Subject: solar raft to stir and aerate ponds

We look after reservoirs, fish ponds and treatment lagoons for small towns in the tropics. In the dry season the deep water loses its oxygen and starts to smell, and most sites have no mains at the bank. We need a moored, unmanned raft that brings deep water to the surface on sunlight alone. Our workshop will assemble about 50 a year.

In use it should lift at least 8,000 litres a minute. It may draw 110 W to do so, at a nominal 36 V, and must still give full flow with a third of full sun on the panels. Resting at night is fine. It has to start by itself each morning and free itself of weed. We stock one solar panel and want to keep it: 80 W, 18 V, 1,200 x 538 x 35 mm, with four 9 mm holes at 600 x 506 mm. The slope must be set by hand anywhere from 5 to 20 degrees.

Some ponds get shallow, so it may reach no more than 0.6 m below the surface. Moored, it must ride out 25 m/s of wind from any side at any slope. A holed hull must not sink it in calm water. Motor and electronics need IP66. Our people tend it from a small boat and never climb on it, so they must be able to switch it off and padlock it from there.

It travels assembled on our trailer, within 3.5 m long, 2.2 m wide and 2.0 m high, though what hangs below the hull may be taken off. Our truck's crane lifts 220 kg at that reach.

We would like parts and labour to stay under EUR 8,000 a raft, without anchors and lines.

# The design

**How much water for 110 watts**

The power budget decides the machine. To move a flow Q through a rotor of area A in open water takes an ideal 2ρQ³/A². For 8,000 l/min that is 24 W through a 750 mm circle, but about 390 W through one of half the diameter. A small fast propeller is out, so I take one large slow impeller on a vertical shaft: three blades at 17 degrees, turning at 60 rpm.

I estimate 110 to 120 N of thrust. At the lower figure the water passes at √(110 / (2 x 1000 x 0.44)) = 0.35 m/s, which is about 9,300 l/min. The torque should be about 11 N m clean, so 11 x 6.28 = 69 W at the shaft, leaving room for losses within 110 W.

A third of full sun must supply those 110 W. Four of the customer's panels give 320 / 3 = 107 W, just short. Six give 160 W and divide into two equal arrays. That covers the day without a battery, which would add mass, cost and a part that ages. Three panels in parallel make 18 V, and the two arrays in series make 36 V.

**Where the panels and the water go**

The rising water needs an open surface above the impeller, so I use two floats with the drive between them. Their axes are 1,650 mm apart, which leaves 292 mm in plan from blade tip to float on each side.

One plane of six panels would be 2.4 m long and rise 820 mm at 20 degrees. Two arrays of 1.2 m rise 410 mm each. At equal height the front one would shade the rear one's cells at 20 degrees whenever the sun is below about 46 degrees. With the rear pivot 370 mm higher, that drops to 4 degrees.

From keel to highest edge the raft is 1,765 mm at the steepest slope. With the impeller on it is 2,111 mm, and still 1,967 mm at 5 degrees, which leaves only 33 mm under 2.0 m. So the shaft must come off easily.

**The wind lifts as much as the raft weighs**

At 25 m/s I take 900 N square to each array, acting 300 mm to windward of its middle. From astern the lift is 2 x 900 x cos 5° = 1,790 N, and the raft weighs 180 x 9.81 = 1,770 N. Bigger floats don't help against that; only ballast or lines do, and ballast would break the crane limit. So the mooring holds it down. Each stern anchor lies as far aft and as far outboard as its eye is above the bed, so the line pulls down as hard as it pulls aft. The bow lines run long and flat, ten times that height ahead and five times outboard, and add little load.

From ahead the wind presses down instead: 180 + 183 = 363 kg on floats that displace about 460 litres, or 79% under. That is the real limit of this hull, and I put it at 27 m/s.

Each float is 315 mm polyethylene pipe with a rotationally moulded bow and stern welded on. A one-piece moulding would need a 3.1 m mould, which 100 floats a year won't repay. A foam core of 288 x 2,290 mm displaces 149 litres, against a half share of 90 kg, so a holed float stays up.

**A frame without a welding jig the size of a raft**

Posts of 60 x 3 tube stand at the corners of a 1,480 x 1,650 mm rectangle. Cross tubes and side rails are all 40 x 3, in 6061. A fully welded frame would need a large jig and anodising tank, and its joints would soften. I join the tubes with split tees, two identical halves to a joint, drawn together by two through bolts that also act as pins. Twelve tees make 24 halves a raft, 1,200 a year from one pattern: enough for sand casting and some machining, too few for a die. It asks for draft, blended bosses and a face left for milling.

Each post ends in a fork clamped on a flat bar, which lies in slots in two saddles welded to the float. The flat sides stop the float rolling. The mooring eye is the nut of that clamp, and the four eyes are also meant to lift the raft. Plain eye nuts won't do for that, as each ring is fixed in the plane of its mooring line and an upright sling pulls across it. They must become swivelling lifting eyes rated for a pull from any side, which cost more.

Masts of 40 x 4 tube stand in the posts. Without help from the stays, a rear mast sees 135 N m from the array plus 154 N x 0.555 m, together 220 N m, or 65 MPa where it leaves its bush.

**Setting the slope by hand**

Each array has two flat cheeks that hook over M10 pivot bolts. A second M10 in a curved slot locks each cheek and keeps the hook shut; the slot's ends are the 5 and 20 degree stops. The wind asks 900 x 0.3 = 270 N m, and the array's weight brings that to about 280. Two locks at 16 kN, two faces each, friction 0.125 and a 65 mm radius give 520 N m. With the locks slack, conical washers on the pivots should drag with about 30 N m, against 28 x 9.81 x 0.14 x sin 20° = 13 N m from the array's weight.

**The impeller's drive**

A bearing under water would wear, so the shaft hangs from two sealed 6206 bearings, 150 mm apart and over 600 mm above the surface. The price is overhang: a side push on the impeller reaches the lower bearing 1,232 / 150 = 8.2 times larger. 100 N of snagged weed becomes 820 N, which a 6206 bears easily, with a static rating of some 11 kN. The upper bearing takes thrust and weight; the lower one floats under a wave washer.

A bought brushless gearmotor gives 0.53 x 45 x 0.9 = 21 N m, about twice the clean need, and 25 N m at the current limit. The gearbox is rated at 40 N m and the jaw coupling at 60. The thinnest part of the spindle, 20 mm, sees 16 MPa in shear at 25 N m, and perhaps twice that at its keyway.

A muff joins spindle and shaft. It is lifted, turned 50 degrees and let down on a pin, which carries some 13 kg while the screw goes in. The wetted line is stainless 316: turned shaft and hub, laser-cut blades folded for camber and welded into slots that set their pitch.

The drive stands on a welded bridge of two box beams between two cross tubes. A rolled shell with a spun cap keeps rain off it.

**Wiring and switching off**

The control box sits aft on the bridge with its padlockable isolator on the rear wall, 730 mm above the water. A boat can nose into the 1,335 mm between the floats as far as the low cross tube, and the knob is then about 100 mm beyond that tube's rear face. The motor's cables leave the box downward, hang in a drip loop and enter the drive from below through split glands, whose holes pass the plugs. The array cables are tied along rails and bridge. Every cable unplugs outside the box. A membrane vent stops the box drawing water past its seals. On overload the controller is to reverse the impeller to shed weed.

**Building and servicing it**

Two sides are built up first, each with posts, masts, rail and stay. Cross tubes and the bridge join them. The frame goes on the floats, and the saddles are welded where they stand. Drive and box are bolted on, then the arrays are hooked on, then cables and cover. The shaft goes on last, with the raft on trestles at the bank, and comes off there first when the raft goes ashore. Fitting it with the raft slung would put someone under a hanging load. Afloat, the muff is 1,480 / 2 + 20 = 760 mm past the low cross tube's rear face, out of reach from a boat. So the crane must set the raft down in more than 0.6 m of water. The trestles are 600 mm high, as the impeller hangs 2,111 - 1,765 = 346 mm below the keels and drops another 72 mm before the muff is clear of the spindle. Four of them, 600 mm wide and good for 150 kg each, go with the truck and serve every raft. One stands under the float at each post, with chocks beside the keel, which leaves 1,650 - 600 = 1,050 mm between them to bring the impeller in.

**Check against the brief**

- Flow of 8,000 l/min: to be tested; estimate 9,300. How much of it comes from the deep isn't shown: temperature and oxygen must be measured down to the bed of a pond.
- 110 W at 36 V: voltage met; power to be tested.
- Full flow at a third of full sun: 160 W of panel rating against 110 W; to be tested with the flow.
- Stocked panel: met, six per raft, bolted through their own holes at 600 x 506 mm.
- Slope 5 to 20 degrees: met, by the slot's ends. From a boat alongside, the locks are 0.84 and 1.21 m above the water and about 200 mm inboard of the float's side. Lock and pivot friction are to be tested.
- Self-starting and weed shedding: to be tested; the firmware is still to be written.
- Depth 0.6 m: met in normal running, 0.49 m. Not shown in a 25 m/s wind from ahead, which presses the raft some 90 mm deeper: 0.49 + 0.09 = 0.58 m. A shaft 30 mm longer would reach 0.61 m. Those last 20 mm hang on an estimated mass and wind load, so the depth is to be measured afloat under 183 kg of ballast with the impeller running, and the shaft must be shortened if it passes 0.6 m; the flow is to be tested with the impeller at this height.
- Wind 25 m/s: to be tested. By statics it trims by 6 degrees and heels by 3 at most, and no line takes over 1,200 N, but only with all four lines as laid out.
- Holed hull: met in calm water, 149 litres for 90 kg.
- IP66: motor, isolator and drain are bought to it. The plugs (IP67), the vent (IP68) and the finished box are to be tested against jets.
- Switching off from a boat: met for a person who sits at the boat's bow and reaches over the bridge's rear tube. The rear array leaves about 1.4 m above the water there, too little to stand.
- Trailer: met, 3.13 x 1.97 x 1.77 m with the shaft off, against 3.5 x 2.2 x 2.0 m.
- Mass 220 kg: about 180 by adding up the groups; to be weighed.
- Lifting by the crane: missed, as plain eye nuts can't take upright slings.
- 50 a year: the processes are chosen for it, but the workshop's hours for a raft are still to be added up.
- EUR 8,000: not costed; parts and labour must be priced before release. No battery, stock tube, one tee pattern and short float moulds serve it.

Three weak spots stay open. Sites windier than 27 m/s need another raft, so the customer must say whether there are any. The mooring is part of the stability, so careless anchoring defeats it: a mooring plan must go with each raft, and each stern anchor must be proved to 2.5 kN. At 5 degrees the front array passes the drive's cover with only 18 mm to spare, a gap to be checked on the first frame.

**Next**

The model that follows doesn't have the swivelling eyes yet, and that holds up its release. They are still to be chosen, and three things checked: their rating, their fit on the clamp bolt, and whether they can be its nut at 55 N m. Until then nobody may lift the raft by its eyes.

design.py (build123d, millimetres) builds the pieces and their assembly, and ends with product, the parts list, where each made piece names the folder of its shop programs. Its other words: bodies: what moves as one, the first standing still; joins: how the copies of a body hold; joints: a tree, each at 0 in the pose drawn; holds_by: the pair that keeps a setting, or hand, or load; flexible: thin and springy; stops: copies that meet at the end of a range; couples: gears, screws, belts and cables; cables: drawn only; order: each copy with the way it comes from, and how far; show: about six seconds of the product at work; stands: false if it is held, hung or bolted down; mounted: what a wall, door or bench holds; carries: the load of its use; yearly: how many are made in a year; spec: the ratings, loads, sizes and flows of such a product; drives: what moves each axis; unit: two parts of one bought reducer or screw. Part 1 of 3:

FILE: design.py
"""Solar aerator raft: two floats, a clamped tube frame, two tilting arrays and one slow vertical impeller.

x runs across the floats, y along them toward the stern, z up from the impeller's lowest point.
"""
import functools
import math

from build123d import *


# ---- Layout
WATER_Z, FLOAT_Z = 490, 503  # waterline, and the floats' axes; a gale from ahead presses the impeller some 90 deeper, and 600 is the limit
POST_X, POST_Y = 825, 740
FOOT_Z, LOW_Z, BRIDGE_Z, RAIL_Z = 692, 805, 1095, 1162  # axes of foot bars, cross tubes, bridge and side rails
REAR_PIVOT_Z, FRONT_PIVOT_Z = 1760, 1390
TILT = 15
TILT_MIN, TILT_MAX = 5, 20  # no steeper than the floats bear in a gale
STERN_SCOPE, BOW_SCOPE = (1, 1), (5, 10)  # from each eye to its anchor, outboard and along the raft, in multiples of the eye's height over the bed
FIT = 0.1  # play between machined faces
SKIM = 0.6  # turned off or bored out where a tube fits: more than drawn tube to EN 754-7 strays
CLEAR = {3: 3.4, 4: 4.5, 5: 5.5, 6: 6.6, 8: 9, 10: 11, 12: 13.5}  # clearance holes, ISO 273 medium
PITCH = {3: 0.5, 4: 0.7, 5: 0.8, 6: 1, 8: 1.25, 10: 1.5, 12: 1.75}

# ---- Floats
FLOAT_D = 315
FLOAT_WALL = 7.7  # polyethylene pipe to EN 12201-2, SDR 41, whose bore is 297.8 at least
FLOAT_Y, FLOAT_L = -1000, 2400  # where the pipe begins, and its length
STERN_L, STERN_DOME = 130, 80
BOW = [  # distance from the pipe, half width, and the heights of the widest line, the crown and the keel over the axis
    (0, FLOAT_D / 2, 0, FLOAT_D / 2, -FLOAT_D / 2),
    (100, FLOAT_D / 2, 1, FLOAT_D / 2, -155),
    (200, 154, 9, FLOAT_D / 2, -143),
    (300, 146, 25, FLOAT_D / 2, -120),
    (400, 135, 49, 157, -86),
    (500, 122, 77, 156, -43),
    (600, 106, 105, 155, 9),
]
BOW_EDGE_R = 20
END_WALL, END_SPIGOT_L, END_CROWN, END_R = 5.5, 40, 10, 10  # each end is a closed chamber
END_SPIGOT_D, END_TIP_D = 294, 282  # a cone, which enters an oval pipe and rounds it even if moulded 1% large
WELD_R = 6  # the groove that takes the weld
VENT_D, VENT_PLUG_D, VENT_PLUG_H = 16, 32, 4  # where the mould breathes; shut by a spin-welded plug
CORE_D, CORE_L = 288, 2290  # solid foam that keeps a holed float up
CORE_Z = FLOAT_Z - FLOAT_D / 2 + FLOAT_WALL + CORE_D / 2
SADDLE_W, SADDLE_L, SADDLE_TOP, SADDLE_R, SADDLE_EDGE_R = 80, 110, 35, 12, 8
SADDLE_OFFSET = 97  # from the post to each saddle's middle
SADDLE_SEAT_Z = FLOAT_Z - FOOT_Z  # the float's axis, from the saddle's bolt
FOOT_BAR_W, FOOT_BAR_H, FOOT_BAR_L, FOOT_BAR_EDGE = 24, 40, 234, 1  # its flat sides hold the float against rolling
FOOT_SLOT_W = FOOT_BAR_W + FIT

# ---- Posts and masts
POST_D, POST_WALL, POST_L = 60, 3, 475
FOOT_D, FOOT_BOTTOM, FOOT_TOP = 72, -26, 78
FOOT_FLOOR, FOOT_BOLT_Z = 28, 53
FOOT_GRIP, FOOT_SPOT_D = 58, 40  # between the spot faces of the mooring bolt and its eye
DRAIN_D, DRAIN_AT = 6, (19, 13)
POST_Z = FOOT_Z + FOOT_FLOOR
POST_TOP_Z = POST_Z + POST_L
POST_BORE = POST_D - 2 * POST_WALL
MAST_D, MAST_WALL, MAST_HEAD = 40, 4, 22  # MAST_HEAD: above the pivot
MAST_Z = 1050
MAST_BORE = MAST_D - 2 * MAST_WALL
BUSH_D, BUSH_BORE = POST_BORE + SKIM - 2 * FIT, MAST_D - SKIM + 2 * FIT
BUSH_LIP, BUSH_LIP_D = 5, 34
BUSH_COLLAR, BUSH_COLLAR_D = 10, 48
PLUG_D, PLUG_L = MAST_BORE + SKIM - FIT, 105
PLUG_CAP = 6
LOCK_R = 65  # from the pivot bolt to the lock bolt
HEAD_SCREW_R = LOCK_R / 2  # from the pivot to the screw that holds saddle, plug and stay to the mast
STAY_D, STAY_WALL, STAY_FLAT, STAY_END = 25, 1.5, 60, 18
STAY_DRAIN, STAY_DRAIN_D = 100, 4  # from each end, underneath
STAY_T = 2 * STAY_WALL
STAY_FOOT_Z, STAY_TOP_Z = 1230, REAR_PIVOT_Z - HEAD_SCREW_R
STAY_SPAN = math.hypot(2 * POST_Y, STAY_TOP_Z - STAY_FOOT_Z)

# ---- Tees, tubes, bridge and side boards
TUBE_D, TUBE_WALL = 40, 3
TEE_D, TEE_L, BRANCH_D, BRANCH_L, TEE_BLEND = 72, 64, 52, 100, 4
TEE_GAP, TEE_DRAFT = 3, 2  # each tee is two halves, which two bolts draw onto post and tube
TEE_ROOM = 0.4  # each groove is so much wider than its tube, which spreads into it
TEE_STOP, TEE_BOLT_X = 32, 70  # from the post's axis to the tube's end, and to the bolt through the tube
BOSS_D, BOSS_H, BOSS_DRAFT, BOSS_BLEND = 24, 4, 5, 3
TEE_BOSSES = [(0, TEE_D / 2 + BOSS_H), (TEE_BOLT_X, BRANCH_D / 2 + BOSS_H)]  # along the branch, and height
CROSS_L, SIDE_RAIL_L = 2 * (POST_X - TEE_STOP), 2 * (POST_Y - TEE_STOP)
BAR_W, BAR_H, BAR_WALL, BAR_R = 40, 30, 2.5, 4  # box section of the bridge beams and array rails
SLEEVE_D, SLEEVE_WALL, SLEEVE_HOLE = 16, 3, 16.5  # keeps a bolt from crushing the box section
BEAM_X = 55
BEAM_DRAIN_Y = POST_Y - 45  # the welds shut both ends of a beam, so what seeps in round its sleeves leaves underneath
COPE_TIP, COPE_R = 8, 20.1  # the beam's tips stop short of the tube's axis
DECK_Z = BRIDGE_Z + BAR_W / 2
BOARD_L, BOARD_DROP = 1190, 250
BOARD_T, BOARD_BEND_R, BOARD_HEM, BOARD_BOLT_PITCH = 3, 5, 24, 500
BOARD_SLEEVE_D, BOARD_SLEEVE_WALL, BOARD_SLEEVE_L, BOARD_SLEEVE_HOLE = 12, 2, 37.5, 12.2  # stands on the side rail's lower wall

# ---- Arrays, measured from the pivot: u up the slope, w square to the glass
MODULE_L, MODULE_W, MODULE_H, MODULE_PITCH = 1200, 538, 35, 540
MODULE_LIP = 10
MODULE_WALL, MODULE_FLANGE, MODULE_HOLE_X = 1.5, 30, 253
GLASS_T, GLASS_SINK, GLASS_ROOM, GLASS_BED, SEAL_SQUEEZE = 4, 2, 1.5, 0.8, 0.2
CELL, CELL_PITCH, CELL_CORNER, CELL_T = 123, 125, 20, 0.3
JUNCTION_U, JUNCTION_SIZE = 500, (110, 100, 24)
MODULE_W0 = 120  # underside of the modules
ARRAY_RAIL_U, ARRAY_RAIL_L = 300, 1614
CHEEK_T, CHEEK_R, CHEEK_LAND = 6, 88, 3
CHEEK_FRONT = [(-140, 82), (-96, 55)]
CHEEK_REAR = [(72, 52), (112, 84)]
CHEEK_ARC = (172, 298)  # where the round lobe begins and ends, in degrees
SLOT_W = 10.5
HOOK_ANGLE, HOOK_FLARE, HOOK_MOUTH = 285, 12, 18  # the open slot by which a cheek drops onto its pivot bolt
TILT_SADDLE_T, TILT_SADDLE_W, TILT_SADDLE_END, SADDLE_HORN = 10, 34, 20, 6
TILT_SADDLE_LEAD = 3  # bevel that guides the cheek in and springs the mast aside
HEAD_SINK_D, HEAD_SINK = 23, 0.3  # countersink for ISO 10642 M10, and how far the head lies under the face
PIVOT_WASHER_D, PIVOT_WASHER_T, PIVOT_WASHER_H = 23, 2.5, 3  # DIN 6796 M10, pressed down from 3.2
CHEEK_X = POST_X - MAST_D / 2 - TILT_SADDLE_T  # the cheek's outer face

# ---- Drive unit
DECK_D, DECK_T = 266.2, 12
DECK_BOLT_Y = 95
DECK_GLANDS = [(-106, 15), (106, 15)]  # outside the bridge beams, where an open spanner swings freely
GLAND_D, PORT_D, GLAND_PITCH = 25, 16, 1.5  # EN 60423: M25 x 1.5, through which a plug passes, and M16 x 1.5 for the panel sockets
SEAL_D, SEAL_W, SEAL_FLOOR, SEAL_LIP_D = 47, 7, 2, 38  # lip seal 30 x 47 x 7, DIN 3760
SEAL_CASE_GRIP, SEAL_LIP_GRIP = 0.25, 0.6  # on the diameter
REGISTER_D, REGISTER_H = 68, 2
BEARING_BORE, BEARING_D, BEARING_W = 30, 62, 16  # 6206-2RS, ISO 15
BEARING_SPAN, BEARING_RISE = 150, 7
WAVE_D, WAVE_BORE, WAVE_T, WAVE_H = 61.6, 52.3, 0.7, 2.8  # presses on the floating bearing with 120 N
CLIP_D, CLIP_T, CLIP_GROOVE, CLIP_PLAY = 65, 2, 2.15, 0.2  # circlip DIN 472, 62 x 2
HOUSING_D, HOUSING_WAIST_D, HOUSING_BORE, HOUSING_END = 96, 76, 55, 32
HOUSING_PCD, LANTERN_PCD, PLATE_PCD, GEARBOX_PCD = 80, 76, 102, 70
SPIGOT_H, SPIGOT_PLAY = 3, 0.05
HOUSING_Z = DECK_Z + DECK_T
LOWER_BEARING_Z = HOUSING_Z + BEARING_RISE
UPPER_BEARING_Z = LOWER_BEARING_Z + BEARING_SPAN
LANTERN_Z = UPPER_BEARING_Z + BEARING_W + SPIGOT_H
HOUSING_L = LANTERN_Z - HOUSING_Z
SPACER_D, SPACER_BORE = 38, 31
LOCK_NUT_D, LOCK_NUT_H, LOCK_THREAD_L, LOCK_PITCH = 45, 9, 12, 1.5  # KMK 6, M30 x 1.5
JAW_D, JAW_HUB_L, JAW_GAP, JAW_BORE = 55, 30, 18, 20  # jaw coupling size 24
JAW_Z = UPPER_BEARING_Z + BEARING_W + LOCK_THREAD_L
JAW_TOP_Z = JAW_Z + 2 * JAW_HUB_L + JAW_GAP
SMALL_KEY = (6, 6, 25, 3.5, 2.8)  # width, height, length, depth in shaft and in hub: DIN 6885 A
HUB_KEY = (8, 7, 50, 4, 3.3)
LANTERN_D, LANTERN_BORE, LANTERN_WEB, LANTERN_EYE, LANTERN_L = 116, 88, 10, 57, 93
PLATE_T = 10
PLATE_Z = LANTERN_Z + LANTERN_L
GEARBOX_Z = PLATE_Z + PLATE_T
GEARBOX_W, GEARBOX_L, GEARBOX_PILOT, RATIO = 80, 85, 50, 45
MOTOR_W, MOTOR_L = 80, 95
MOTOR_PORTS = [(-21, 80), (21, 80)]  # its sockets for the phases and the sensors
SOCKET_D, SOCKET_Z, CABLE_PLUG_L = 17, 130, 50  # M17 keyed connectors; SOCKET_Z over the gearbox's face
SOCKET_L, SOCKET_TAIL, SOCKET_FLATS = 15, 10, 19  # of the panel sockets
COVER_D, COVER_T = 270, 1.5
COVER_L, CAP_SKIRT, CAP_R = 431, 16, 42
SPLASH_D, SPLASH_HUB_D, SPLASH_Z, SPLASH_L = 66, 54, 1084, 18

# ---- Shaft line and impeller
SHAFT_D = 30
MUFF_D, MUFF_Z, MUFF_L = 52, 820, 150
STUB_D, STUB_L, STUB_CONE, MUFF_LAND_D = 28, 72, 4, 22  # the shaft's stub stops on a land in the muff
STUB_PLAY, STUB_LEAD = 0.3, 2  # an easy fit with a long lead-in; a screw draws each stub against the same side of the bore, which lines both up
MUFF_END_PLAY = 1  # the muff is lifted so far, until its land meets the spindle, and then turns clear of the pin
MUFF_SCREW, MUFF_THREAD = 36, 8  # from each end of the muff; the stubs are tapped, and the muff has clearance holes
MUFF_SINK_D, MUFF_SINK = 15, 9  # the heads lie under the surface, so that nothing catches on the turning shaft
PIN_D, PIN_L, PIN_TIP, PIN_DROP = 6, 20, 22, 14  # the muff hangs on this pin while its screw is out; PIN_DROP under its top
BAYONET_TURN, BAYONET_FLOOR, BAYONET_MOUTH = 50, 7, 10
BAYONET_W, BAYONET_DROP = PIN_D + 2 * MUFF_END_PLAY, PIN_DROP + MUFF_END_PLAY  # the slot's upper flank rests on the pin
LANYARD_D, LANYARD_Z = 8, 770  # for a line on the shaft while it is changed
SPINDLE_Z = MUFF_Z + MUFF_L - STUB_L
HUB_PLAY = 0.03  # of keyed hubs
COLLAR_D, COLLAR_L, SEAT_GRIP, RELIEF_D = 36, 6, 0.01, 29.7
HUB_D, HUB_BORE, HUB_Z, HUB_L, HUB_SLOT_X, HUB_SLOT_PLAY = 70, 25, 20, 80, 25, 0.2
SHAFT_Z = HUB_Z + 2  # the end screw draws the hub against the shoulder
END_WASHER_D, END_WASHER_T, END_SCREW_L = 44, 10, 25
BLADES, BLADE_T, BLADE_PITCH, IMPELLER_D = 3, 4, 17, 750  # clean, it takes half of the drive's rated torque
BLADE_ROOT, BLADE_FOLD, BLADE_CAMBER, BLADE_BEND_R = 50, 35, 15, 6
BLADE_OUTLINE = [  # along the radius, across toward the trailing edge, corner radius
    (HUB_SLOT_X, -BLADE_ROOT / 2, 0),
    (45, -BLADE_ROOT / 2, 10),
    (130, -75, 40),
    (IMPELLER_D / 2 - 5, -30, 25),
    (IMPELLER_D / 2 - 5, 75, 15),
    (120, 95, 15),
    (120, BLADE_ROOT / 2, 4),
    (HUB_SLOT_X, BLADE_ROOT / 2, 0),
]
RIB_L, RIB_H, RIB_TIP = 200, 30, 3  # under each blade
RIB_OUTLINE = [(0, 0, 0), (0, -12, 0), (-0.6, -RIB_H, 0), (15, -RIB_H, 20), (RIB_L, -RIB_TIP, 2), (RIB_L, 0, 0)]  # from where hub and blade meet

# ---- Control box
BOX_Y, BOX_W, BOX_L, BOX_WALL_H, BOX_R = 530, 180, 200, 134, 8
BOX_WALL = 4
BASE_W, BASE_L, BASE_T, BASE_BOLT_Y = 190, 270, 12, 120
BASE_PORTS = [(-21, -78), (21, -78)]
BASE_DRAIN = (0, -56)  # between the bridge beams, toward the bows, where the floor lies lowest afloat
BREATHER_X, BREATHER_Z = -58, 100  # in the rear wall, beside the isolator and high above the floor
VENT_BORE, VENT_HEAD_H, VENT_PORT_D, VENT_PORT_Z = 8, 11, 2.5, 7  # of the breather and the drain
RIM_T, RIM_OPENING, RIM_R = 12, (140, 160), 10
LID_SCREWS = [(x * 80, y) for x in (-1, 1) for y in (-86, 0, 86)] + [(0, -90), (0, 90)]
GASKET_T, GASKET_SQUEEZED = 6, 4
LID_SPACER_D, LID_SPACER_WALL = 10, 2  # the lid is screwed down on these
LID_T, LID_BEND_R, LID_PLAY, LID_DROP = 2, 2, 3, 20
SWITCH_Z, SWITCH_HOLES, SWITCH_SHAFT_HOLE = 93, 48, 12  # over the base's top; cam switch with a 64 mm plate
SWITCH_PLATE, SWITCH_PLATE_H, SWITCH_SEAL_T, SWITCH_SEAL_SQUEEZED = 64, 6, 1.5, 1.2
WALL_PORT_Y = 61
WALL_PORT_HOLE, GLAND_NUT_FLATS, GLAND_NUT_H = 16.5, 19, 3
PCB_W, PCB_L, PCB_T, PCB_R, PCB_Y, PCB_HOLE = 130, 116, 1.6, 3, 16, 3.2
PCB_HOLES = [(x * 60, y * 53) for x, y in ((-1, -1), (-1, 1), (0, -1), (1, -1), (1, 1))]  # none under the isolator
FUSE_AT, FUSE_PEG_D = (36, 41), 2.4  # the peg of the fuse holder, 20 x 6, which stands clear of the supply plug both ways
STANDOFF_L, STANDOFF_STUD = 10, 6
PCB_SOCKETS = {  # pluggable terminals: x, y, angle, poles, pitch, hole
    "supply": (56, 30, -90, 2, 5.08, 1.4),
    "phases": (-21, -47, 0, 3, 5.08, 1.4),
    "halls": (21, -47, 0, 7, 3.81, 1.2),
}
HEADER_H, HEADER_FLOOR, TERMINAL_H = 12, 3.7, 22  # over the board
BOX_FLOOR_Z = DECK_Z + BASE_T
RIM_Z = BOX_FLOOR_Z + BOX_WALL_H
LID_Z = RIM_Z + RIM_T + GASKET_SQUEEZED
PCB_Z = BOX_FLOOR_Z + STANDOFF_L
CABLE_D, MOTOR_CABLE_D, LEAD_D = 11, 10, 6  # rubber cables H07RN-F 2 x 2.5 and 3 x 1.5, and the leads inside the box
TIE_W, TIE_T = 4.8, 1.3
REAR_TIE_X, FRONT_TIE_X, TUBE_TIE_X, BEAM_TIE_Y = (-600, -460), (-600, 0, 600), (560, 260), (-540, -230, 330)  # on the array rails and the bridge

UP = (Align.CENTER, Align.CENTER, Align.MIN)
DOWN = (Align.CENTER, Align.CENTER, Align.MAX)
ALONG_X, ALONG_Y = (0, 90, 0), (90, 0, 0)


def bolt_circle(pcd, start=45, count=4):
    return [(pcd / 2 * math.cos(a), pcd / 2 * math.sin(a)) for a in (math.radians(start + 360 * k / count) for k in range(count))]


def half_section(*profiles):
    """The face that is revolved about z; points are (diameter, z)."""
    with BuildSketch(Plane.XZ) as section:
        Polygon(*[(d / 2, z) for profile in profiles for d, z in profile], align=None)
    return section.sketch


def rounded_outline(corners):
    """A flat face through (x, y, radius) corners."""
    with BuildSketch() as outline:
        Polygon(*[(x, y) for x, y, _ in corners], align=None)
        for x, y, radius in corners:
            if radius:
                fillet(outline.vertices().sort_by_distance((x, y, 0))[0], radius)
    return Face(outline.face().wrapped) if outline.face().normal_at().Z > 0 else -outline.face()


def cross_drill(holes, outside):
    """Drills right through a round piece that stands on z; holes are (height, diameter, direction)."""
    for z, d, along in holes:
        with Locations((0, 0, z)):
            Cylinder(d / 2, 2 * outside, rotation=along, mode=Mode.SUBTRACT)


def tube(d, wall, length, holes=()):
    """A sawn tube up z."""
    with BuildPart() as part:
        with BuildSketch():
            Circle(d / 2)
            Circle(d / 2 - wall, mode=Mode.SUBTRACT)
        extrude(amount=length)
        cross_drill(holes, d)
    return part.part


def keyway(key, shaft_d, z):
    """The floor of a closed keyway on the +x side of a shaft."""
    with BuildSketch(Plane.YZ.offset(shaft_d / 2 - key[3])) as floor:
        with Locations((0, z)):
            SlotOverall(key[2], key[0], rotation=90)
    return floor.sketch


# ======================================================================== Floats
def make_float_tube():
    return tube(FLOAT_D, FLOAT_WALL, FLOAT_L)


def make_float_core():
    with BuildPart() as core:
        Cylinder(CORE_D / 2, CORE_L, align=UP)
    return core.part


@functools.cache
def end_spigot():
    """Enters the pipe along y, is centred in its mouth by a bevel at the root, and is closed by a crowned bulkhead."""
    r, root, mouth = END_TIP_D / 2, END_SPIGOT_D / 2, FLOAT_D / 2 - FLOAT_WALL
    with BuildPart() as spigot:
        with BuildSketch() as profile:
            with BuildLine():
                Polyline((0, END_SPIGOT_L + END_CROWN), (0, 0), (mouth, 0), (root, mouth - root), (r, END_SPIGOT_L))
                TangentArc((0, END_SPIGOT_L + END_CROWN), (r, END_SPIGOT_L), tangent=(1, 0))
            make_face()
            fillet(profile.vertices().sort_by_distance((r, END_SPIGOT_L, 0))[0], END_R)
        revolve(axis=Axis.Y)
    return spigot.part


def bow_section(distance, half, widest, crown, keel):
    with BuildSketch(Plane((0, -distance, widest), x_dir=(1, 0, 0), z_dir=(0, -1, 0))) as section:
        with BuildLine():
            EllipticalCenterArc((0, 0), half, crown - widest, 0, arc_size=180)
            EllipticalCenterArc((0, 0), half, widest - keel, 180, arc_size=180)
        make_face()
    return section.sketch


@functools.cache
def bow_form():
    """The keel sweeps up to a blunt transom."""
    with BuildPart() as form:
        loft([bow_section(*row) for row in BOW])
        fillet(form.faces().sort_by(Axis.Y)[0].edges(), BOW_EDGE_R)
        fillet(form.faces().sort_by(Axis.Y)[-1].edges(), WELD_R)
        add(end_spigot())
    return form.part


@functools.cache
def stern_form():
    with BuildPart() as form:
        with BuildSketch() as profile:
            with BuildLine():
                Polyline((FLOAT_D / 2, STERN_DOME - STERN_L), (FLOAT_D / 2, 0), (0, 0), (0, -STERN_L))
                EllipticalCenterArc((0, STERN_DOME - STERN_L), FLOAT_D / 2, STERN_DOME, -90, arc_size=90)
            make_face()
            fillet(profile.vertices().sort_by_distance((FLOAT_D / 2, 0, 0))[0], WELD_R)
        revolve(axis=Axis.Y)
        add(end_spigot())
    return form.part


BOW_VENT = Plane((0, -BOW[-1][0], sum(BOW[-1][3:]) / 2), z_dir=(0, -1, 0))  # in the middle of the transom
STERN_VENT = Plane((0, END_SPIGOT_L + END_CROWN, 0), z_dir=(0, 1, 0))  # in the bulkhead


def hollow_end(form, vent):
    with BuildPart() as end:
        add(form)
        add(offset(form, -END_WALL, mode=Mode.PRIVATE), mode=Mode.SUBTRACT)
        with Locations(vent):
            Cylinder(VENT_D / 2, 4 * END_WALL, mode=Mode.SUBTRACT)
    return end.part


def make_float_bow():
    return hollow_end(bow_form(), BOW_VENT)


def make_float_stern():
    return hollow_end(stern_form(), STERN_VENT)


def make_vent_plug():
    """The lugs of its driver are left off"""
    with BuildPart() as plug:
        revolve(half_section([(0, -END_WALL), (VENT_D - 2, -END_WALL), (VENT_D, 1 - END_WALL), (VENT_D, 0), (VENT_PLUG_D, 0), (VENT_PLUG_D - 3, VENT_PLUG_H), (0, VENT_PLUG_H)]), Axis.Z)
    return plug.part


SADDLE_SLOT_L = FOOT_BAR_L + 2  # over both saddles of a post


def make_saddle():
    """The post stands toward -y; the foot bar lies on the floor of the slot."""
    with BuildPart() as saddle:
        with BuildSketch(Plane.XY.offset(SADDLE_TOP)):
            RectangleRounded(SADDLE_W, SADDLE_L, SADDLE_R)
        extrude(amount=-SADDLE_W)
        fillet(saddle.faces().sort_by(Axis.Z)[-1].edges(), SADDLE_EDGE_R)
        with Locations((0, 0, SADDLE_SEAT_Z)):
            Cylinder(FLOAT_D / 2, 2 * SADDLE_L, rotation=ALONG_Y, mode=Mode.SUBTRACT)  # seat on the float
        with BuildSketch(Plane.XY.offset(-FOOT_BAR_H / 2)):
            with Locations((0, -SADDLE_OFFSET)):
                SlotOverall(SADDLE_SLOT_L, FOOT_SLOT_W, rotation=90)
        extrude(amount=SADDLE_W, mode=Mode.SUBTRACT)
        Cylinder(CLEAR[10] / 2, 2 * SADDLE_W, rotation=ALONG_X, mode=Mode.SUBTRACT)
    return saddle.part


FOOT_BAR_HOLES = [(-SADDLE_OFFSET, CLEAR[10]), (0, CLEAR[12]), (SADDLE_OFFSET, CLEAR[10])]


def make_foot_bar():
    with BuildPart() as bar:
        with BuildSketch():
            SlotOverall(FOOT_BAR_L, FOOT_BAR_W, rotation=90)
        extrude(amount=FOOT_BAR_H / 2, both=True)
        chamfer(bar.faces().filter_by(Axis.Z).edges(), FOOT_BAR_EDGE)
        for y, d in FOOT_BAR_HOLES:
            with Locations((0, y, 0)):
                Cylinder(d / 2, 2 * FOOT_BAR_W, rotation=ALONG_X, mode=Mode.SUBTRACT)
    return bar.part


# ======================================================================== Posts, masts and frame
FOOT_BORE = POST_D - SKIM + FIT
FOOT_OUTSIDE = [(FOOT_D - 4, FOOT_BOTTOM), (FOOT_D, FOOT_BOTTOM + 2), (FOOT_D, FOOT_TOP - 2), (FOOT_D - 4, FOOT_TOP)]
FOOT_INSIDE = [(FOOT_BORE + 2, FOOT_TOP), (FOOT_BORE, FOOT_TOP - 1), (FOOT_BORE, FOOT_FLOOR), (0, FOOT_FLOOR)]
FOOT_HOLES = [(0, CLEAR[12], ALONG_X), (FOOT_BOLT_Z, CLEAR[10], ALONG_X)]


def make_post_foot():
    """A cup for the post, over a fork that the mooring bolt draws onto the foot bar."""
    with BuildPart() as foot:
        revolve(half_section([(0, FOOT_BOTTOM)], FOOT_OUTSIDE, FOOT_INSIDE), Axis.Z)
        with Locations((0, 0, FOOT_BAR_H / 2)):
            Box(FOOT_SLOT_W, 2 * FOOT_D, FOOT_D, align=DOWN, mode=Mode.SUBTRACT)
        with Locations(*[Plane((s * FOOT_GRIP / 2, 0, 0), z_dir=(s, 0, 0)) for s in (-1, 1)]):
            Cylinder(FOOT_SPOT_D / 2, FOOT_D, align=UP, mode=Mode.SUBTRACT)
        cross_drill(FOOT_HOLES, FOOT_D)
        with Locations((*DRAIN_AT, FOOT_FLOOR)):
            Cylinder(DRAIN_D / 2, FOOT_D, align=DOWN, mode=Mode.SUBTRACT)
    return foot.part


def turned_end(d, length):
    """A tube's lower end, turned to size; the cut runs out beyond the length that fits."""
    return [(d - SKIM - 1, 0), (d - SKIM, 0.5), (d - SKIM, length + 1), (d, length + 3)]


def bored_end(bore, top, depth):
    """A tube's upper end, bored to size."""
    return [(bore + SKIM + 1, top), (bore + SKIM, top - 0.5), (bore + SKIM, top - depth - 2), (bore, top - depth - 4)]


def tee_holes(origin, *heights):
    """The bolts of the tees pass through post, bush and mast, and so place and clock all of them."""
    return [(z - origin, CLEAR[8], ALONG_X if z == RAIL_Z else ALONG_Y) for z in heights]


BUSH_FLOOR = MAST_Z - POST_TOP_Z
POST_END, POST_SEAT = turned_end(POST_D, FOOT_TOP - FOOT_FLOOR), bored_end(POST_BORE, POST_L, BUSH_LIP - BUSH_FLOOR)
POST_HOLES = [(FOOT_BOLT_Z - FOOT_FLOOR, CLEAR[10], ALONG_X), *tee_holes(POST_Z, LOW_Z, BRIDGE_Z, RAIL_Z)]


def make_post():
    with BuildPart() as post:
        revolve(half_section(POST_END, [(POST_D, POST_L)], POST_SEAT, [(POST_BORE, 0)]), Axis.Z)
        cross_drill(POST_HOLES, POST_D)
    return post.part


BUSH_OUTSIDE = [(BUSH_D - 2, BUSH_FLOOR - BUSH_LIP), (BUSH_D, BUSH_FLOOR - BUSH_LIP + 1), (BUSH_D, 0), (POST_D, 0), (POST_D, 3), (BUSH_COLLAR_D, BUSH_COLLAR)]
BUSH_INSIDE = [(BUSH_BORE + 2, BUSH_COLLAR), (BUSH_BORE, BUSH_COLLAR - 1), (BUSH_BORE, BUSH_FLOOR), (BUSH_LIP_D, BUSH_FLOOR), (BUSH_LIP_D, BUSH_FLOOR - BUSH_LIP)]
BUSH_HOLES = tee_holes(POST_TOP_Z, BRIDGE_Z, RAIL_Z)


def make_mast_bush():
    with BuildPart() as bush:
        revolve(half_section(BUSH_OUTSIDE, BUSH_INSIDE), Axis.Z)
        cross_drill(BUSH_HOLES, POST_D)
    return bush.part


REAR_MAST_L, FRONT_MAST_L = (z + MAST_HEAD - MAST_Z for z in (REAR_PIVOT_Z, FRONT_PIVOT_Z))
MAST_END = turned_end(MAST_D, BUSH_COLLAR - BUSH_FLOOR)
REAR_MAST_HOLES = [*tee_holes(MAST_Z, BRIDGE_Z, RAIL_Z), (STAY_TOP_Z - MAST_Z, CLEAR[10], ALONG_X)]
FRONT_MAST_HOLES = [*tee_holes(MAST_Z, BRIDGE_Z, RAIL_Z), *[(z - MAST_Z, CLEAR[10], ALONG_X) for z in (STAY_FOOT_Z, FRONT_PIVOT_Z - HEAD_SCREW_R)]]
PLUG_THREADS = [-MAST_HEAD, -MAST_HEAD - LOCK_R]  # pivot and lock, from the mast's top


def mast(length, holes):
    """The tilt bolts come from the array's side, +x, and pass that wall only."""
    with BuildPart() as part:
        revolve(half_section(MAST_END, [(MAST_D, length)], bored_end(MAST_BORE, length, PLUG_L), [(MAST_BORE, 0)]), Axis.Z)
        cross_drill(holes, MAST_D)
        with Locations(*[(0, 0, length + z) for z in PLUG_THREADS]):
            Cylinder(CLEAR[10] / 2, MAST_D, rotation=ALONG_X, align=UP, mode=Mode.SUBTRACT)
    return part.part


def make_rear_mast():
    return mast(REAR_MAST_L, REAR_MAST_HOLES)


def make_front_mast():
    return mast(FRONT_MAST_L, FRONT_MAST_HOLES)


PLUG_OUTSIDE = [(PLUG_D - 2, -PLUG_L), (PLUG_D, 1 - PLUG_L), (PLUG_D, 0), (MAST_D, 0), (MAST_D, PLUG_CAP - 3), (MAST_D - 6, PLUG_CAP)]
PLUG_HOLES = [(-MAST_HEAD - HEAD_SCREW_R, CLEAR[10], ALONG_X)]


def make_mast_plug():
    """Caps the mast, and is the nut of both tilt bolts; the head screw clocks it."""
    with BuildPart() as plug:
        revolve(half_section([(0, -PLUG_L)], PLUG_OUTSIDE, [(0, PLUG_CAP)]), Axis.Z)
        cross_drill(PLUG_HOLES, MAST_D)
        cross_drill([(z, 10, ALONG_X) for z in PLUG_THREADS], MAST_D)  # M10
    return plug.part


def tee_grooves(stock=0):
    """They touch post and tube at their crowns."""
    with BuildPart() as grooves:
        with Locations((0, -TEE_ROOM / 2 - stock, 0)):
            Cylinder((POST_D + TEE_ROOM) / 2 - stock, 2 * TEE_L)
            Cylinder((TUBE_D + TEE_ROOM) / 2 - stock, 2 * BRANCH_L, rotation=ALONG_X, align=UP)
    return grooves.part


def tee_body(stock=0):
    """The solid half, with machining stock on its face and bosses: barrel along z, branch along x, bosses toward y."""
    face = Plane.ZX.offset(TEE_GAP / 2 - stock)
    with BuildPart() as body:
        Cylinder(TEE_D / 2, 2 * TEE_L)
        Cylinder(BRANCH_D / 2, 2 * BRANCH_L, rotation=ALONG_X, align=UP)
        fillet(body.edges().filter_by(GeomType.BSPLINE), TEE_BLEND)
        for x, height in TEE_BOSSES:
            with BuildSketch(Plane.ZX.offset(height)) as seat:
                with Locations((0, x)):
                    Circle(BOSS_D / 2)
            extrude(amount=-height / 2, taper=-BOSS_DRAFT)
            fillet(body.edges(Select.NEW).filter_by(GeomType.BSPLINE), BOSS_BLEND)
            if stock:
                extrude(seat.sketch, stock, taper=BOSS_DRAFT)
        lean = 2 * stock * math.tan(math.radians(TEE_DRAFT))
        with BuildSketch(face):
            Rectangle(TEE_L + lean, 2 * BRANCH_L + lean)
        extrude(amount=TEE_D, taper=TEE_DRAFT, mode=Mode.INTERSECT)
    return body.part


def make_tee_half():
    with BuildPart() as half:
        add(tee_body())
        add(tee_grooves(), mode=Mode.SUBTRACT)
        with Locations(*[(x, 0, 0) for x, _ in TEE_BOSSES]):
            Cylinder(CLEAR[8] / 2, 2 * TEE_D, rotation=ALONG_Y, mode=Mode.SUBTRACT)
    return half.part


CROSS_HOLES, SIDE_RAIL_HOLES = ([(z, CLEAR[8], ALONG_Y) for z in (TEE_BOLT_X - TEE_STOP, length - TEE_BOLT_X + TEE_STOP)] for length in (CROSS_L, SIDE_RAIL_L))


def make_cross_tube():
    return tube(TUBE_D, TUBE_WALL, CROSS_L, CROSS_HOLES)


def make_bridge_tube():
    return tube(TUBE_D, TUBE_WALL, CROSS_L, CROSS_HOLES)


BOARD_BOLTS = [k * BOARD_BOLT_PITCH for k in (-1, 0, 1)]
SIDE_RAIL_SLEEVES = [SIDE_RAIL_L / 2 + y for y in BOARD_BOLTS]


def make_side_rail():
    """The sleeves drop in from +x."""
    with BuildPart() as rail:
        add(tube(TUBE_D, TUBE_WALL, SIDE_RAIL_L, SIDE_RAIL_HOLES))
        with Locations(*[Plane((TUBE_D / 2, 0, z), z_dir=(1, 0, 0)) for z in SIDE_RAIL_SLEEVES]):
            CounterBoreHole(CLEAR[6] / 2, BOARD_SLEEVE_HOLE / 2, BOARD_SLEEVE_L, TUBE_D + 1)
    return rail.part


def make_board_sleeve():
    return tube(BOARD_SLEEVE_D, BOARD_SLEEVE_WALL, BOARD_SLEEVE_L)


def make_side_board():
    """A shallow channel that hangs on the side rail, whose axis is the origin."""
    r = TUBE_D / 2
    with BuildPart() as board:
        with BuildSketch(Plane.XZ) as section:
            with BuildLine():
                FilletPolyline((r, r), (-r, r), (-r, -BOARD_DROP), (BOARD_HEM - r, -BOARD_DROP), radius=BOARD_BEND_R)
                offset(amount=BOARD_T, side=Side.RIGHT)
            make_face()
        extrude(amount=BOARD_L / 2, both=True)
        with Locations(*[(0, y, r) for y in BOARD_BOLTS]):
            Cylinder(CLEAR[6] / 2, 4 * BOARD_T, mode=Mode.SUBTRACT)
    return board.part


def make_stay():
    """A tube along x, both ends pressed flat; the origin is midway between its holes."""
    end = STAY_SPAN / 2 + STAY_END
    flat_w, neck = math.pi * (STAY_D - STAY_WALL) / 2 + STAY_WALL, end - STAY_FLAT
    round_x = neck - 1.2 * STAY_D
    with BuildPart() as stay:
        with BuildSketch(Plane.YZ.offset(round_x)) as mouth:
            Circle(STAY_D / 2)
        with BuildSketch(Plane.YZ.offset(neck)) as flat:
            SlotOverall(flat_w, 2 * STAY_WALL)
        loft()
        extrude(flat.sketch, STAY_FLAT)
        extrude(mouth.sketch, -round_x)
        with BuildSketch(Plane.YZ.offset(round_x)) as bore:
            Circle(STAY_D / 2 - STAY_WALL)
        with BuildSketch(Plane.YZ.offset(neck)):
            SlotOverall(flat_w - 2 * STAY_WALL, 0.1)
        loft(mode=Mode.SUBTRACT)
        extrude(bore.sketch, -round_x, mode=Mode.SUBTRACT)
        with Locations((STAY_SPAN / 2, 0, 0)):
            Cylinder(CLEAR[10] / 2, STAY_D, mode=Mode.SUBTRACT)
        with Locations((end - STAY_DRAIN, 0, 0)):
            Cylinder(STAY_DRAIN_D / 2, STAY_D, rotation=ALONG_Y, align=UP, mode=Mode.SUBTRACT)
        mirror(about=Plane.YZ)
    return stay.part


def box_section(plane, w, h, wall=BAR_WALL, r=BAR_R):
    with BuildSketch(plane) as section:
        RectangleRounded(w, h, r)
        RectangleRounded(w - 2 * wall, h - 2 * wall, r - wall, mode=Mode.SUBTRACT)
    return section.sketch


BEAM_HOLES = [-DECK_BOLT_Y, DECK_BOLT_Y, BOX_Y - BASE_BOLT_Y, BOX_Y + BASE_BOLT_Y]
BEAM_DRAINS = [(0, end * BEAM_DRAIN_Y, -BAR_W / 2) for end in (-1, 1)]


def make_bridge_beam():
    with BuildPart() as beam:
        extrude(box_section(Plane.XZ, BAR_H, BAR_W), POST_Y - COPE_TIP, both=True)
        with Locations((0, -POST_Y, 0), (0, POST_Y, 0)):
            Cylinder(COPE_R, 2 * BAR_H, rotation=ALONG_X, mode=Mode.SUBTRACT)  # coped to the bridge tubes
        with Locations(*[(0, y, 0) for y in BEAM_HOLES]):
            Cylinder(CLEAR[8] / 2, BAR_W, align=DOWN, mode=Mode.SUBTRACT)
            Cylinder(SLEEVE_HOLE / 2, BAR_W, align=UP, mode=Mode.SUBTRACT)
        with Locations(*BEAM_DRAINS):
            Cylinder(DRAIN_D / 2, BAR_W / 2, align=UP, mode=Mode.SUBTRACT)
    return beam.part


BEAM_SLEEVE_L, RAIL_SLEEVE_L = BAR_W - BAR_WALL, BAR_H - BAR_WALL


def make_beam_sleeve():
    return tube(SLEEVE_D, SLEEVE_WALL, BEAM_SLEEVE_L)


# ======================================================================== Arrays
TILT_HOLES = [(0, 0), (0, -LOCK_R)]


def make_tilt_saddle():
    """Gives the round mast a flat face; the origin is on that face, at the pivot."""
    with BuildPart() as saddle:
        with Locations((0, -LOCK_R / 2, 0)):
            Box(TILT_SADDLE_W, LOCK_R + 2 * TILT_SADDLE_END, TILT_SADDLE_T + SADDLE_HORN, align=UP)
        chamfer(saddle.faces().sort_by(Axis.Z)[0].edges(), TILT_SADDLE_LEAD)
        with Locations((0, 0, TILT_SADDLE_T + MAST_D / 2)):
            Cylinder(MAST_D / 2, 4 * LOCK_R, rotation=ALONG_Y, mode=Mode.SUBTRACT)
        with Locations(*TILT_HOLES):
            Hole(CLEAR[10] / 2)
        with Locations(Plane((0, -HEAD_SCREW_R, 0), z_dir=(0, 0, -1))):
            CounterSinkHole(CLEAR[10] / 2, HEAD_SINK_D / 2, counter_sink_angle=90)
    return saddle.part


def make_pivot_washer():
    """At its fitted height."""
    bore, rise = SLOT_W, PIVOT_WASHER_H - PIVOT_WASHER_T
    with BuildPart() as washer:
        revolve(half_section([(bore, rise), (PIVOT_WASHER_D - 3, 0), (PIVOT_WASHER_D, 0), (PIVOT_WASHER_D, PIVOT_WASHER_T), (bore + 3, PIVOT_WASHER_H), (bore, PIVOT_WASHER_H)]), Axis.Z)
    return washer.part


def make_array_cheek():
    """Once the lock bolt is in its curved slot, the hook can't leave the pivot."""
    hook = [(0, SLOT_W / 2), (CHEEK_R - HOOK_FLARE, SLOT_W / 2), (CHEEK_R + 1, HOOK_MOUTH / 2)]
    end = ARRAY_RAIL_U - BAR_W / 2
    top, low = MODULE_W0 - CHEEK_LAND, MODULE_W0 - BAR_H + CHEEK_LAND
    with BuildPart() as cheek:
        with BuildSketch() as outline:
            with BuildLine():
                lobe = CenterArc((0, 0), CHEEK_R, CHEEK_ARC[0], CHEEK_ARC[1] - CHEEK_ARC[0])
                Polyline(lobe @ 1, *CHEEK_REAR, (end, low), (end, top), (-end, top), (-end, low), *CHEEK_FRONT, lobe @ 0)
            make_face()
            fillet([outline.vertices().sort_by_distance(p)[0] for p in (*CHEEK_FRONT, *CHEEK_REAR, lobe @ 1)], 25)
            Circle(SLOT_W / 2, mode=Mode.SUBTRACT)
            Polygon(*[(x, -y) for x, y in hook], *hook[::-1], rotation=HOOK_ANGLE, align=None, mode=Mode.SUBTRACT)
            SlotArc(CenterArc((0, 0), LOCK_R, 270 - TILT_MAX, TILT_MAX - TILT_MIN, mode=Mode.PRIVATE), SLOT_W, mode=Mode.SUBTRACT)
        extrude(amount=CHEEK_T)
    return cheek.part


MODULE_X = [k * MODULE_PITCH for k in (-1, 0, 1)]
MODULE_BOLT_X = [x + side * MODULE_HOLE_X for x in MODULE_X for side in (-1, 1)]


def make_array_rail():
    with BuildPart() as rail:
        extrude(box_section(Plane.YZ, BAR_W, BAR_H), ARRAY_RAIL_L / 2, both=True)
        with Locations(*[(x, 0, 0) for x in MODULE_BOLT_X]):
            Cylinder(CLEAR[8] / 2, BAR_H, align=DOWN, mode=Mode.SUBTRACT)
            Cylinder(SLEEVE_HOLE / 2, BAR_H, align=UP, mode=Mode.SUBTRACT)
    return rail.part


def make_rail_sleeve():
    return tube(SLEEVE_D, SLEEVE_WALL, RAIL_SLEEVE_L)


GLASS_TOP = MODULE_H - GLASS_SINK
GROOVE = (MODULE_W - 2 * MODULE_WALL, MODULE_L - 2 * MODULE_WALL, GLASS_T + 2 * GLASS_BED)
PANE = (GROOVE[0] - 2 * GLASS_ROOM, GROOVE[1] - 2 * GLASS_ROOM, GLASS_T)


def make_module_frame():
    with BuildPart() as frame:
        Box(MODULE_W, MODULE_L, MODULE_H, align=UP)
        Box(MODULE_W - 2 * MODULE_FLANGE, MODULE_L - 2 * MODULE_FLANGE, MODULE_H, mode=Mode.SUBTRACT)
        with Locations((0, 0, MODULE_WALL)):
            Box(MODULE_W - 2 * MODULE_LIP, MODULE_L - 2 * MODULE_LIP, MODULE_H, align=UP, mode=Mode.SUBTRACT)
            Box(*GROOVE[:2], GLASS_TOP - GLASS_T - GLASS_BED - 2 * MODULE_WALL, align=UP, mode=Mode.SUBTRACT)
        with Locations((0, 0, GLASS_TOP - GLASS_T / 2)):
            Box(*GROOVE, mode=Mode.SUBTRACT)  # for the laminate
        with GridLocations(2 * MODULE_HOLE_X, 2 * ARRAY_RAIL_U, 2, 2):
            Cylinder(CLEAR[8] / 2, 4 * MODULE_WALL, mode=Mode.SUBTRACT)
    return frame.part


def make_module_seal():
    """A channel round the laminate's edge, as thick as it is before the frame squeezes it."""
    with BuildPart() as seal:
        with Locations((0, 0, GLASS_TOP - GLASS_T / 2)):
            Box(*(pane + (groove - pane) / (1 - SEAL_SQUEEZE) for pane, groove in zip(PANE, GROOVE)))
            Box(*PANE, mode=Mode.SUBTRACT)
            Box(MODULE_W - 2 * MODULE_LIP, MODULE_L - 2 * MODULE_LIP, MODULE_H, mode=Mode.SUBTRACT)
    return seal.part


def cell_field():
    with BuildSketch() as cell:
        Rectangle(CELL, CELL)
        chamfer(cell.vertices(), CELL_CORNER)
    with BuildSketch(Plane.XY.offset(GLASS_TOP)) as field:
        with GridLocations(CELL_PITCH, CELL_PITCH, 4, 9):
            add(cell.sketch)
    return field.sketch


def make_module_glass():
    with BuildPart() as glass:
        with Locations((0, 0, GLASS_TOP)):
            Box(*PANE, align=DOWN)
    return glass.part


def make_module_cells():
    with BuildPart() as cells:
        extrude(cell_field(), CELL_T)
    return cells.part


JUNCTION_W = GLASS_TOP - GLASS_T - JUNCTION_SIZE[2] / 2
JUNCTION_PORTS = [Plane((s * JUNCTION_SIZE[0] / 2, JUNCTION_U, JUNCTION_W), x_dir=(0, 1, 0), z_dir=(s, 0, 0)) for s in (-1, 1)]


def make_module_junction_box():
    with BuildPart() as box:
        with Locations((0, JUNCTION_U, JUNCTION_W)):
            Box(*JUNCTION_SIZE)
        fillet(box.edges().filter_by(Axis.Z), 8)
        with Locations(*JUNCTION_PORTS):
            Hole(PORT_D / 2, 2 * SOCKET_TAIL)  # cable entries, M16 x 1.5
    return box.part


# ======================================================================== Drive unit
DECK_BOLTS = [(x * BEAM_X, y * DECK_BOLT_Y) for x in (-1, 1) for y in (-1, 1)]
REGISTER_DEPTH = REGISTER_H + 0.5
COVER_SCREW_L = 12


def make_deck_plate():
    with BuildPart() as deck:
        Cylinder(DECK_D / 2, DECK_T, align=UP)
        with Locations((0, 0, DECK_T)):
            Hole(SEAL_LIP_D / 2)
            Hole(SEAL_D / 2, DECK_T - SEAL_FLOOR)
            Hole(REGISTER_D / 2, REGISTER_DEPTH)
        chamfer(deck.edges().filter_by(GeomType.CIRCLE).filter_by(lambda e: (round(2 * e.radius), e.arc_center.Z) in ((SEAL_D, DECK_T - REGISTER_DEPTH), (REGISTER_D, DECK_T))), 0.4)
        with Locations(*DECK_BOLTS, *bolt_circle(HOUSING_PCD)):
            Hole(CLEAR[8] / 2)
        with Locations(*DECK_GLANDS):
            Hole(GLAND_D / 2)
        with Locations((0, 0, DECK_T / 2)), PolarLocations(DECK_D / 2, 4, 45):
            Cylinder(2.5, 2 * (COVER_SCREW_L + 4), rotation=ALONG_X, mode=Mode.SUBTRACT)  # M5 for the cover
    return deck.part


WAIST_RAMP = (HOUSING_D - HOUSING_WAIST_D) / 2 / math.tan(math.radians(30))
HOUSING_OUTSIDE = [
    (REGISTER_D - 1, -REGISTER_H), (REGISTER_D - SPIGOT_PLAY, 0.5 - REGISTER_H), (REGISTER_D - SPIGOT_PLAY, 0), (HOUSING_D - 1, 0), (HOUSING_D, 0.5),
    (HOUSING_D, HOUSING_END), (HOUSING_WAIST_D, HOUSING_END + WAIST_RAMP), (HOUSING_WAIST_D, HOUSING_L - HOUSING_END - WAIST_RAMP), (HOUSING_D, HOUSING_L - HOUSING_END),
    (HOUSING_D, HOUSING_L - 0.5), (HOUSING_D - 1, HOUSING_L)]
HOUSING_UPPER_SEAT = [(BEARING_D + 1.4, HOUSING_L), (BEARING_D, HOUSING_L - 0.7), (BEARING_D, UPPER_BEARING_Z - HOUSING_Z), (HOUSING_BORE, UPPER_BEARING_Z - HOUSING_Z)]
HOUSING_LOWER_SEAT = [(HOUSING_BORE, BEARING_RISE + BEARING_W + WAVE_H), (BEARING_D, BEARING_RISE + BEARING_W + WAVE_H), (BEARING_D, 0.7 - REGISTER_H), (BEARING_D + 1.4, -REGISTER_H)]
CLIP_Z = BEARING_RISE - CLIP_PLAY - CLIP_T
TAP_DEPTH = {3: 9, 5: 10, 6: 20, 8: 24, 10: 24}  # drilled depth of blind tapped holes


def make_bearing_housing():
    with BuildPart() as housing:
        revolve(half_section(HOUSING_OUTSIDE, HOUSING_UPPER_SEAT, HOUSING_LOWER_SEAT), Axis.Z)
        with Locations((0, 0, CLIP_Z)):
            Cylinder(CLIP_D / 2, CLIP_GROOVE, align=UP, mode=Mode.SUBTRACT)
        with Locations(*bolt_circle(HOUSING_PCD)):
            Cylinder(4, TAP_DEPTH[8], align=UP, mode=Mode.SUBTRACT)
        with Locations(*[(x, y, HOUSING_L) for x, y in bolt_circle(LANTERN_PCD)]):
            Cylinder(3, TAP_DEPTH[6], align=DOWN, mode=Mode.SUBTRACT)
    return housing.part


SEAT_D, STUB_FIT_D, NOSE_D = BEARING_BORE + SEAT_GRIP, STUB_D - STUB_PLAY, JAW_BORE - HUB_PLAY

LOWER_SEAT, UPPER_SEAT = LOWER_BEARING_Z - SPINDLE_Z, UPPER_BEARING_Z - SPINDLE_Z
NOSE_Z = JAW_Z - SPINDLE_Z
SPINDLE_L = NOSE_Z + JAW_HUB_L
THREAD_RELIEF = (27.6, UPPER_SEAT + BEARING_W - 2, UPPER_SEAT + BEARING_W + 1)  # diameter, from, to
SPINDLE_TAIL = [(STUB_FIT_D - 2 * STUB_LEAD, 0), (STUB_FIT_D, 2 * STUB_LEAD), (STUB_FIT_D, STUB_L), (SHAFT_D, STUB_L + STUB_CONE), (SHAFT_D, LOWER_SEAT - COLLAR_L), (COLLAR_D, LOWER_SEAT - COLLAR_L)]
SPINDLE_HEAD = [
    (COLLAR_D, LOWER_SEAT), (SEAT_D, LOWER_SEAT), (SEAT_D, LOWER_SEAT + BEARING_W), (RELIEF_D, LOWER_SEAT + BEARING_W + 1), (RELIEF_D, UPPER_SEAT - 1), (SEAT_D, UPPER_SEAT),
    (SEAT_D, THREAD_RELIEF[1]), (THREAD_RELIEF[0], THREAD_RELIEF[1]), (THREAD_RELIEF[0], THREAD_RELIEF[2]), (BEARING_BORE, THREAD_RELIEF[2]),
    (BEARING_BORE, NOSE_Z - 1.2), (BEARING_BORE - 2.4, NOSE_Z), (NOSE_D, NOSE_Z), (NOSE_D, SPINDLE_L - 1), (NOSE_D - 2, SPINDLE_L)]


def make_spindle():
    with BuildPart() as spindle:
        revolve(half_section([(0, 0)], SPINDLE_TAIL, SPINDLE_HEAD, [(0, SPINDLE_L)]), Axis.Z)
        extrude(keyway(SMALL_KEY, JAW_BORE, NOSE_Z + JAW_HUB_L / 2), JAW_BORE, mode=Mode.SUBTRACT)
        cross_drill([(STUB_L - MUFF_SCREW, MUFF_THREAD, ALONG_X), (STUB_L - PIN_DROP, PIN_D, ALONG_X)], STUB_D)  # M8, and H7 for the pin
    return spindle.part


SPACER_L = BEARING_SPAN - BEARING_W
SPACER_OUTSIDE = [(SPACER_D, 0), (SPACER_D, SPACER_L)]
SPACER_INSIDE = [(SPACER_BORE + 1, SPACER_L), (SPACER_BORE, SPACER_L - 0.5), (SPACER_BORE, 0.5), (SPACER_BORE + 1, 0)]


def make_bearing_spacer():
    with BuildPart() as spacer:
        revolve(half_section(SPACER_OUTSIDE, SPACER_INSIDE), Axis.Z)
    return spacer.part


LANTERN_OUTSIDE = [
    (BEARING_D - 1, SPIGOT_PLAY - SPIGOT_H), (BEARING_D - SPIGOT_PLAY, 0.5 - SPIGOT_H), (BEARING_D - SPIGOT_PLAY, 0), (HOUSING_D, 0), (LANTERN_D, LANTERN_WEB),
    (LANTERN_D, LANTERN_L - 0.5), (LANTERN_D - 1, LANTERN_L)]
LANTERN_INSIDE = [(LANTERN_BORE + 1.4, LANTERN_L), (LANTERN_BORE, LANTERN_L - 0.7), (LANTERN_BORE, LANTERN_WEB), (LANTERN_EYE, LANTERN_WEB), (LANTERN_EYE, SPIGOT_PLAY - SPIGOT_H)]


def make_lantern():
    """Holds the upper bearing down, and carries the gearmotor over the coupling."""
    with BuildPart() as lantern:
        revolve(half_section(LANTERN_OUTSIDE, LANTERN_INSIDE), Axis.Z)
        with Locations(*[(x, y, LANTERN_WEB) for x, y in bolt_circle(LANTERN_PCD)]):
            Cylinder(CLEAR[6] / 2, 2 * LANTERN_WEB, align=DOWN, mode=Mode.SUBTRACT)
        with Locations(*[(x, y, LANTERN_L) for x, y in bolt_circle(PLATE_PCD, 0)]):
            Cylinder(3, TAP_DEPTH[6], align=DOWN, mode=Mode.SUBTRACT)
    return lantern.part


PLATE_OUTSIDE = [(LANTERN_BORE - 1, -SPIGOT_H), (LANTERN_BORE - SPIGOT_PLAY, 0.5 - SPIGOT_H), (LANTERN_BORE - SPIGOT_PLAY, 0), (LANTERN_D, 0), (LANTERN_D, PLATE_T - 0.5), (LANTERN_D - 1, PLATE_T)]
PLATE_INSIDE = [(GEARBOX_PILOT + 1, PLATE_T), (GEARBOX_PILOT, PLATE_T - 0.5), (GEARBOX_PILOT, -SPIGOT_H)]


def make_motor_plate():
    with BuildPart() as plate:
        revolve(half_section(PLATE_OUTSIDE, PLATE_INSIDE), Axis.Z)
        with Locations(*bolt_circle(GEARBOX_PCD), *bolt_circle(PLATE_PCD, 0)):
            Hole(CLEAR[6] / 2)
    return plate.part


SPLASH_OUTSIDE = [(SPLASH_HUB_D - 1, 0), (SPLASH_HUB_D, 0.5), (SPLASH_HUB_D, SPLASH_L - 5), (SPLASH_D, SPLASH_L - 5), (SPLASH_D, SPLASH_L - 3), (SPLASH_HUB_D, SPLASH_L)]
SPLASH_INSIDE = [(SHAFT_D + 1.1, SPLASH_L), (SHAFT_D + 0.1, SPLASH_L - 0.5), (SHAFT_D + 0.1, 0)]
SPLASH_SCREW_Z = 6.5


def make_splash_disc():
    with BuildPart() as disc:
        revolve(half_section(SPLASH_OUTSIDE, SPLASH_INSIDE), Axis.Z)
        with Locations((0, 0, SPLASH_SCREW_Z)):
            Cylinder(2.5, SPLASH_D, rotation=ALONG_X, align=UP, mode=Mode.SUBTRACT)  # M5
    return disc.part


def make_cover_shell():
    with BuildPart() as shell:
        add(tube(COVER_D, COVER_T, COVER_L))
        with Locations((0, 0, DECK_T / 2)), PolarLocations(COVER_D / 2, 4, 45):
            Cylinder(CLEAR[5] / 2, 4 * COVER_T, rotation=ALONG_X, mode=Mode.SUBTRACT)
    return shell.part


CAP_BORE = COVER_D - 2 * COVER_T


def make_cover_cap():
    """Spun upside down: z runs from the inside of the crown toward the rim, which is butt welded to the shell."""
    with BuildPart() as cap:
        with BuildSketch(Plane.XZ):
            with BuildLine():
                FilletPolyline((0, 0), (CAP_BORE / 2, 0), (CAP_BORE / 2, CAP_R + CAP_SKIRT), radius=CAP_R)
                offset(amount=COVER_T, side=Side.RIGHT)
            make_face()
        revolve(axis=Axis.Z)
    return cap.part


# ======================================================================== Shaft and impeller
MUFF_OUTSIDE = [(MUFF_D - 4, 0), (MUFF_D, 2), (MUFF_D, MUFF_L - 2), (MUFF_D - 4, MUFF_L)]
MUFF_LOWER_BORE = [(MUFF_LAND_D, STUB_L), (STUB_D, STUB_L), (STUB_D, 1), (STUB_D + 2, 0)]
MUFF_UPPER_BORE = [(d, MUFF_L - z - MUFF_END_PLAY * (z == STUB_L)) for d, z in MUFF_LOWER_BORE[::-1]]
MUFF_HOLES = [MUFF_SCREW, MUFF_L - MUFF_SCREW]


def make_muff_pin():
    with BuildPart() as pin:
        Cylinder(PIN_D / 2, PIN_L, align=UP)
        chamfer(pin.edges().filter_by(GeomType.CIRCLE), 0.6)
    return pin.part


def make_muff():
    with BuildPart() as muff:
        revolve(half_section(MUFF_OUTSIDE, MUFF_UPPER_BORE, MUFF_LOWER_BORE), Axis.Z)
        with Locations(*[Plane((MUFF_D / 2, 0, z), z_dir=(1, 0, 0)) for z in MUFF_HOLES]):
            CounterBoreHole(CLEAR[MUFF_THREAD] / 2, MUFF_SINK_D / 2, MUFF_SINK, MUFF_D / 2)
        with BuildSketch(Plane.YZ.offset(BAYONET_FLOOR)):  # the pin's way round; at its end the screw's holes are in line
            with Locations((MUFF_D / 2, MUFF_L - BAYONET_DROP)):
                SlotCenterToCenter(MUFF_D, BAYONET_W)
        extrude(amount=MUFF_D, mode=Mode.SUBTRACT)
        with Locations(Pos(0, 0, MUFF_L) * Rot(0, 0, BAYONET_TURN)):  # and its way in
            Box(MUFF_D, BAYONET_MOUTH, BAYONET_DROP + BAYONET_W / 2, align=(Align.MIN, Align.CENTER, Align.MAX), mode=Mode.SUBTRACT)
    return muff.part


SHAFT_L = MUFF_Z + STUB_L - SHAFT_Z
HUB_SEAT_L = HUB_Z + HUB_L - SHAFT_Z
HUB_KEY_Z = HUB_L / 2 + HUB_Z - SHAFT_Z
HUB_SEAT_D = HUB_BORE - HUB_PLAY
SHAFT_FOOT = [(HUB_SEAT_D - 2, 0), (HUB_SEAT_D, 1), (HUB_SEAT_D, HUB_SEAT_L), (SHAFT_D, HUB_SEAT_L)]
SHAFT_HEAD = [(SHAFT_D, SHAFT_L - STUB_L - STUB_CONE), (STUB_FIT_D, SHAFT_L - STUB_L), (STUB_FIT_D, SHAFT_L - STUB_LEAD), (STUB_FIT_D - STUB_LEAD, SHAFT_L)]
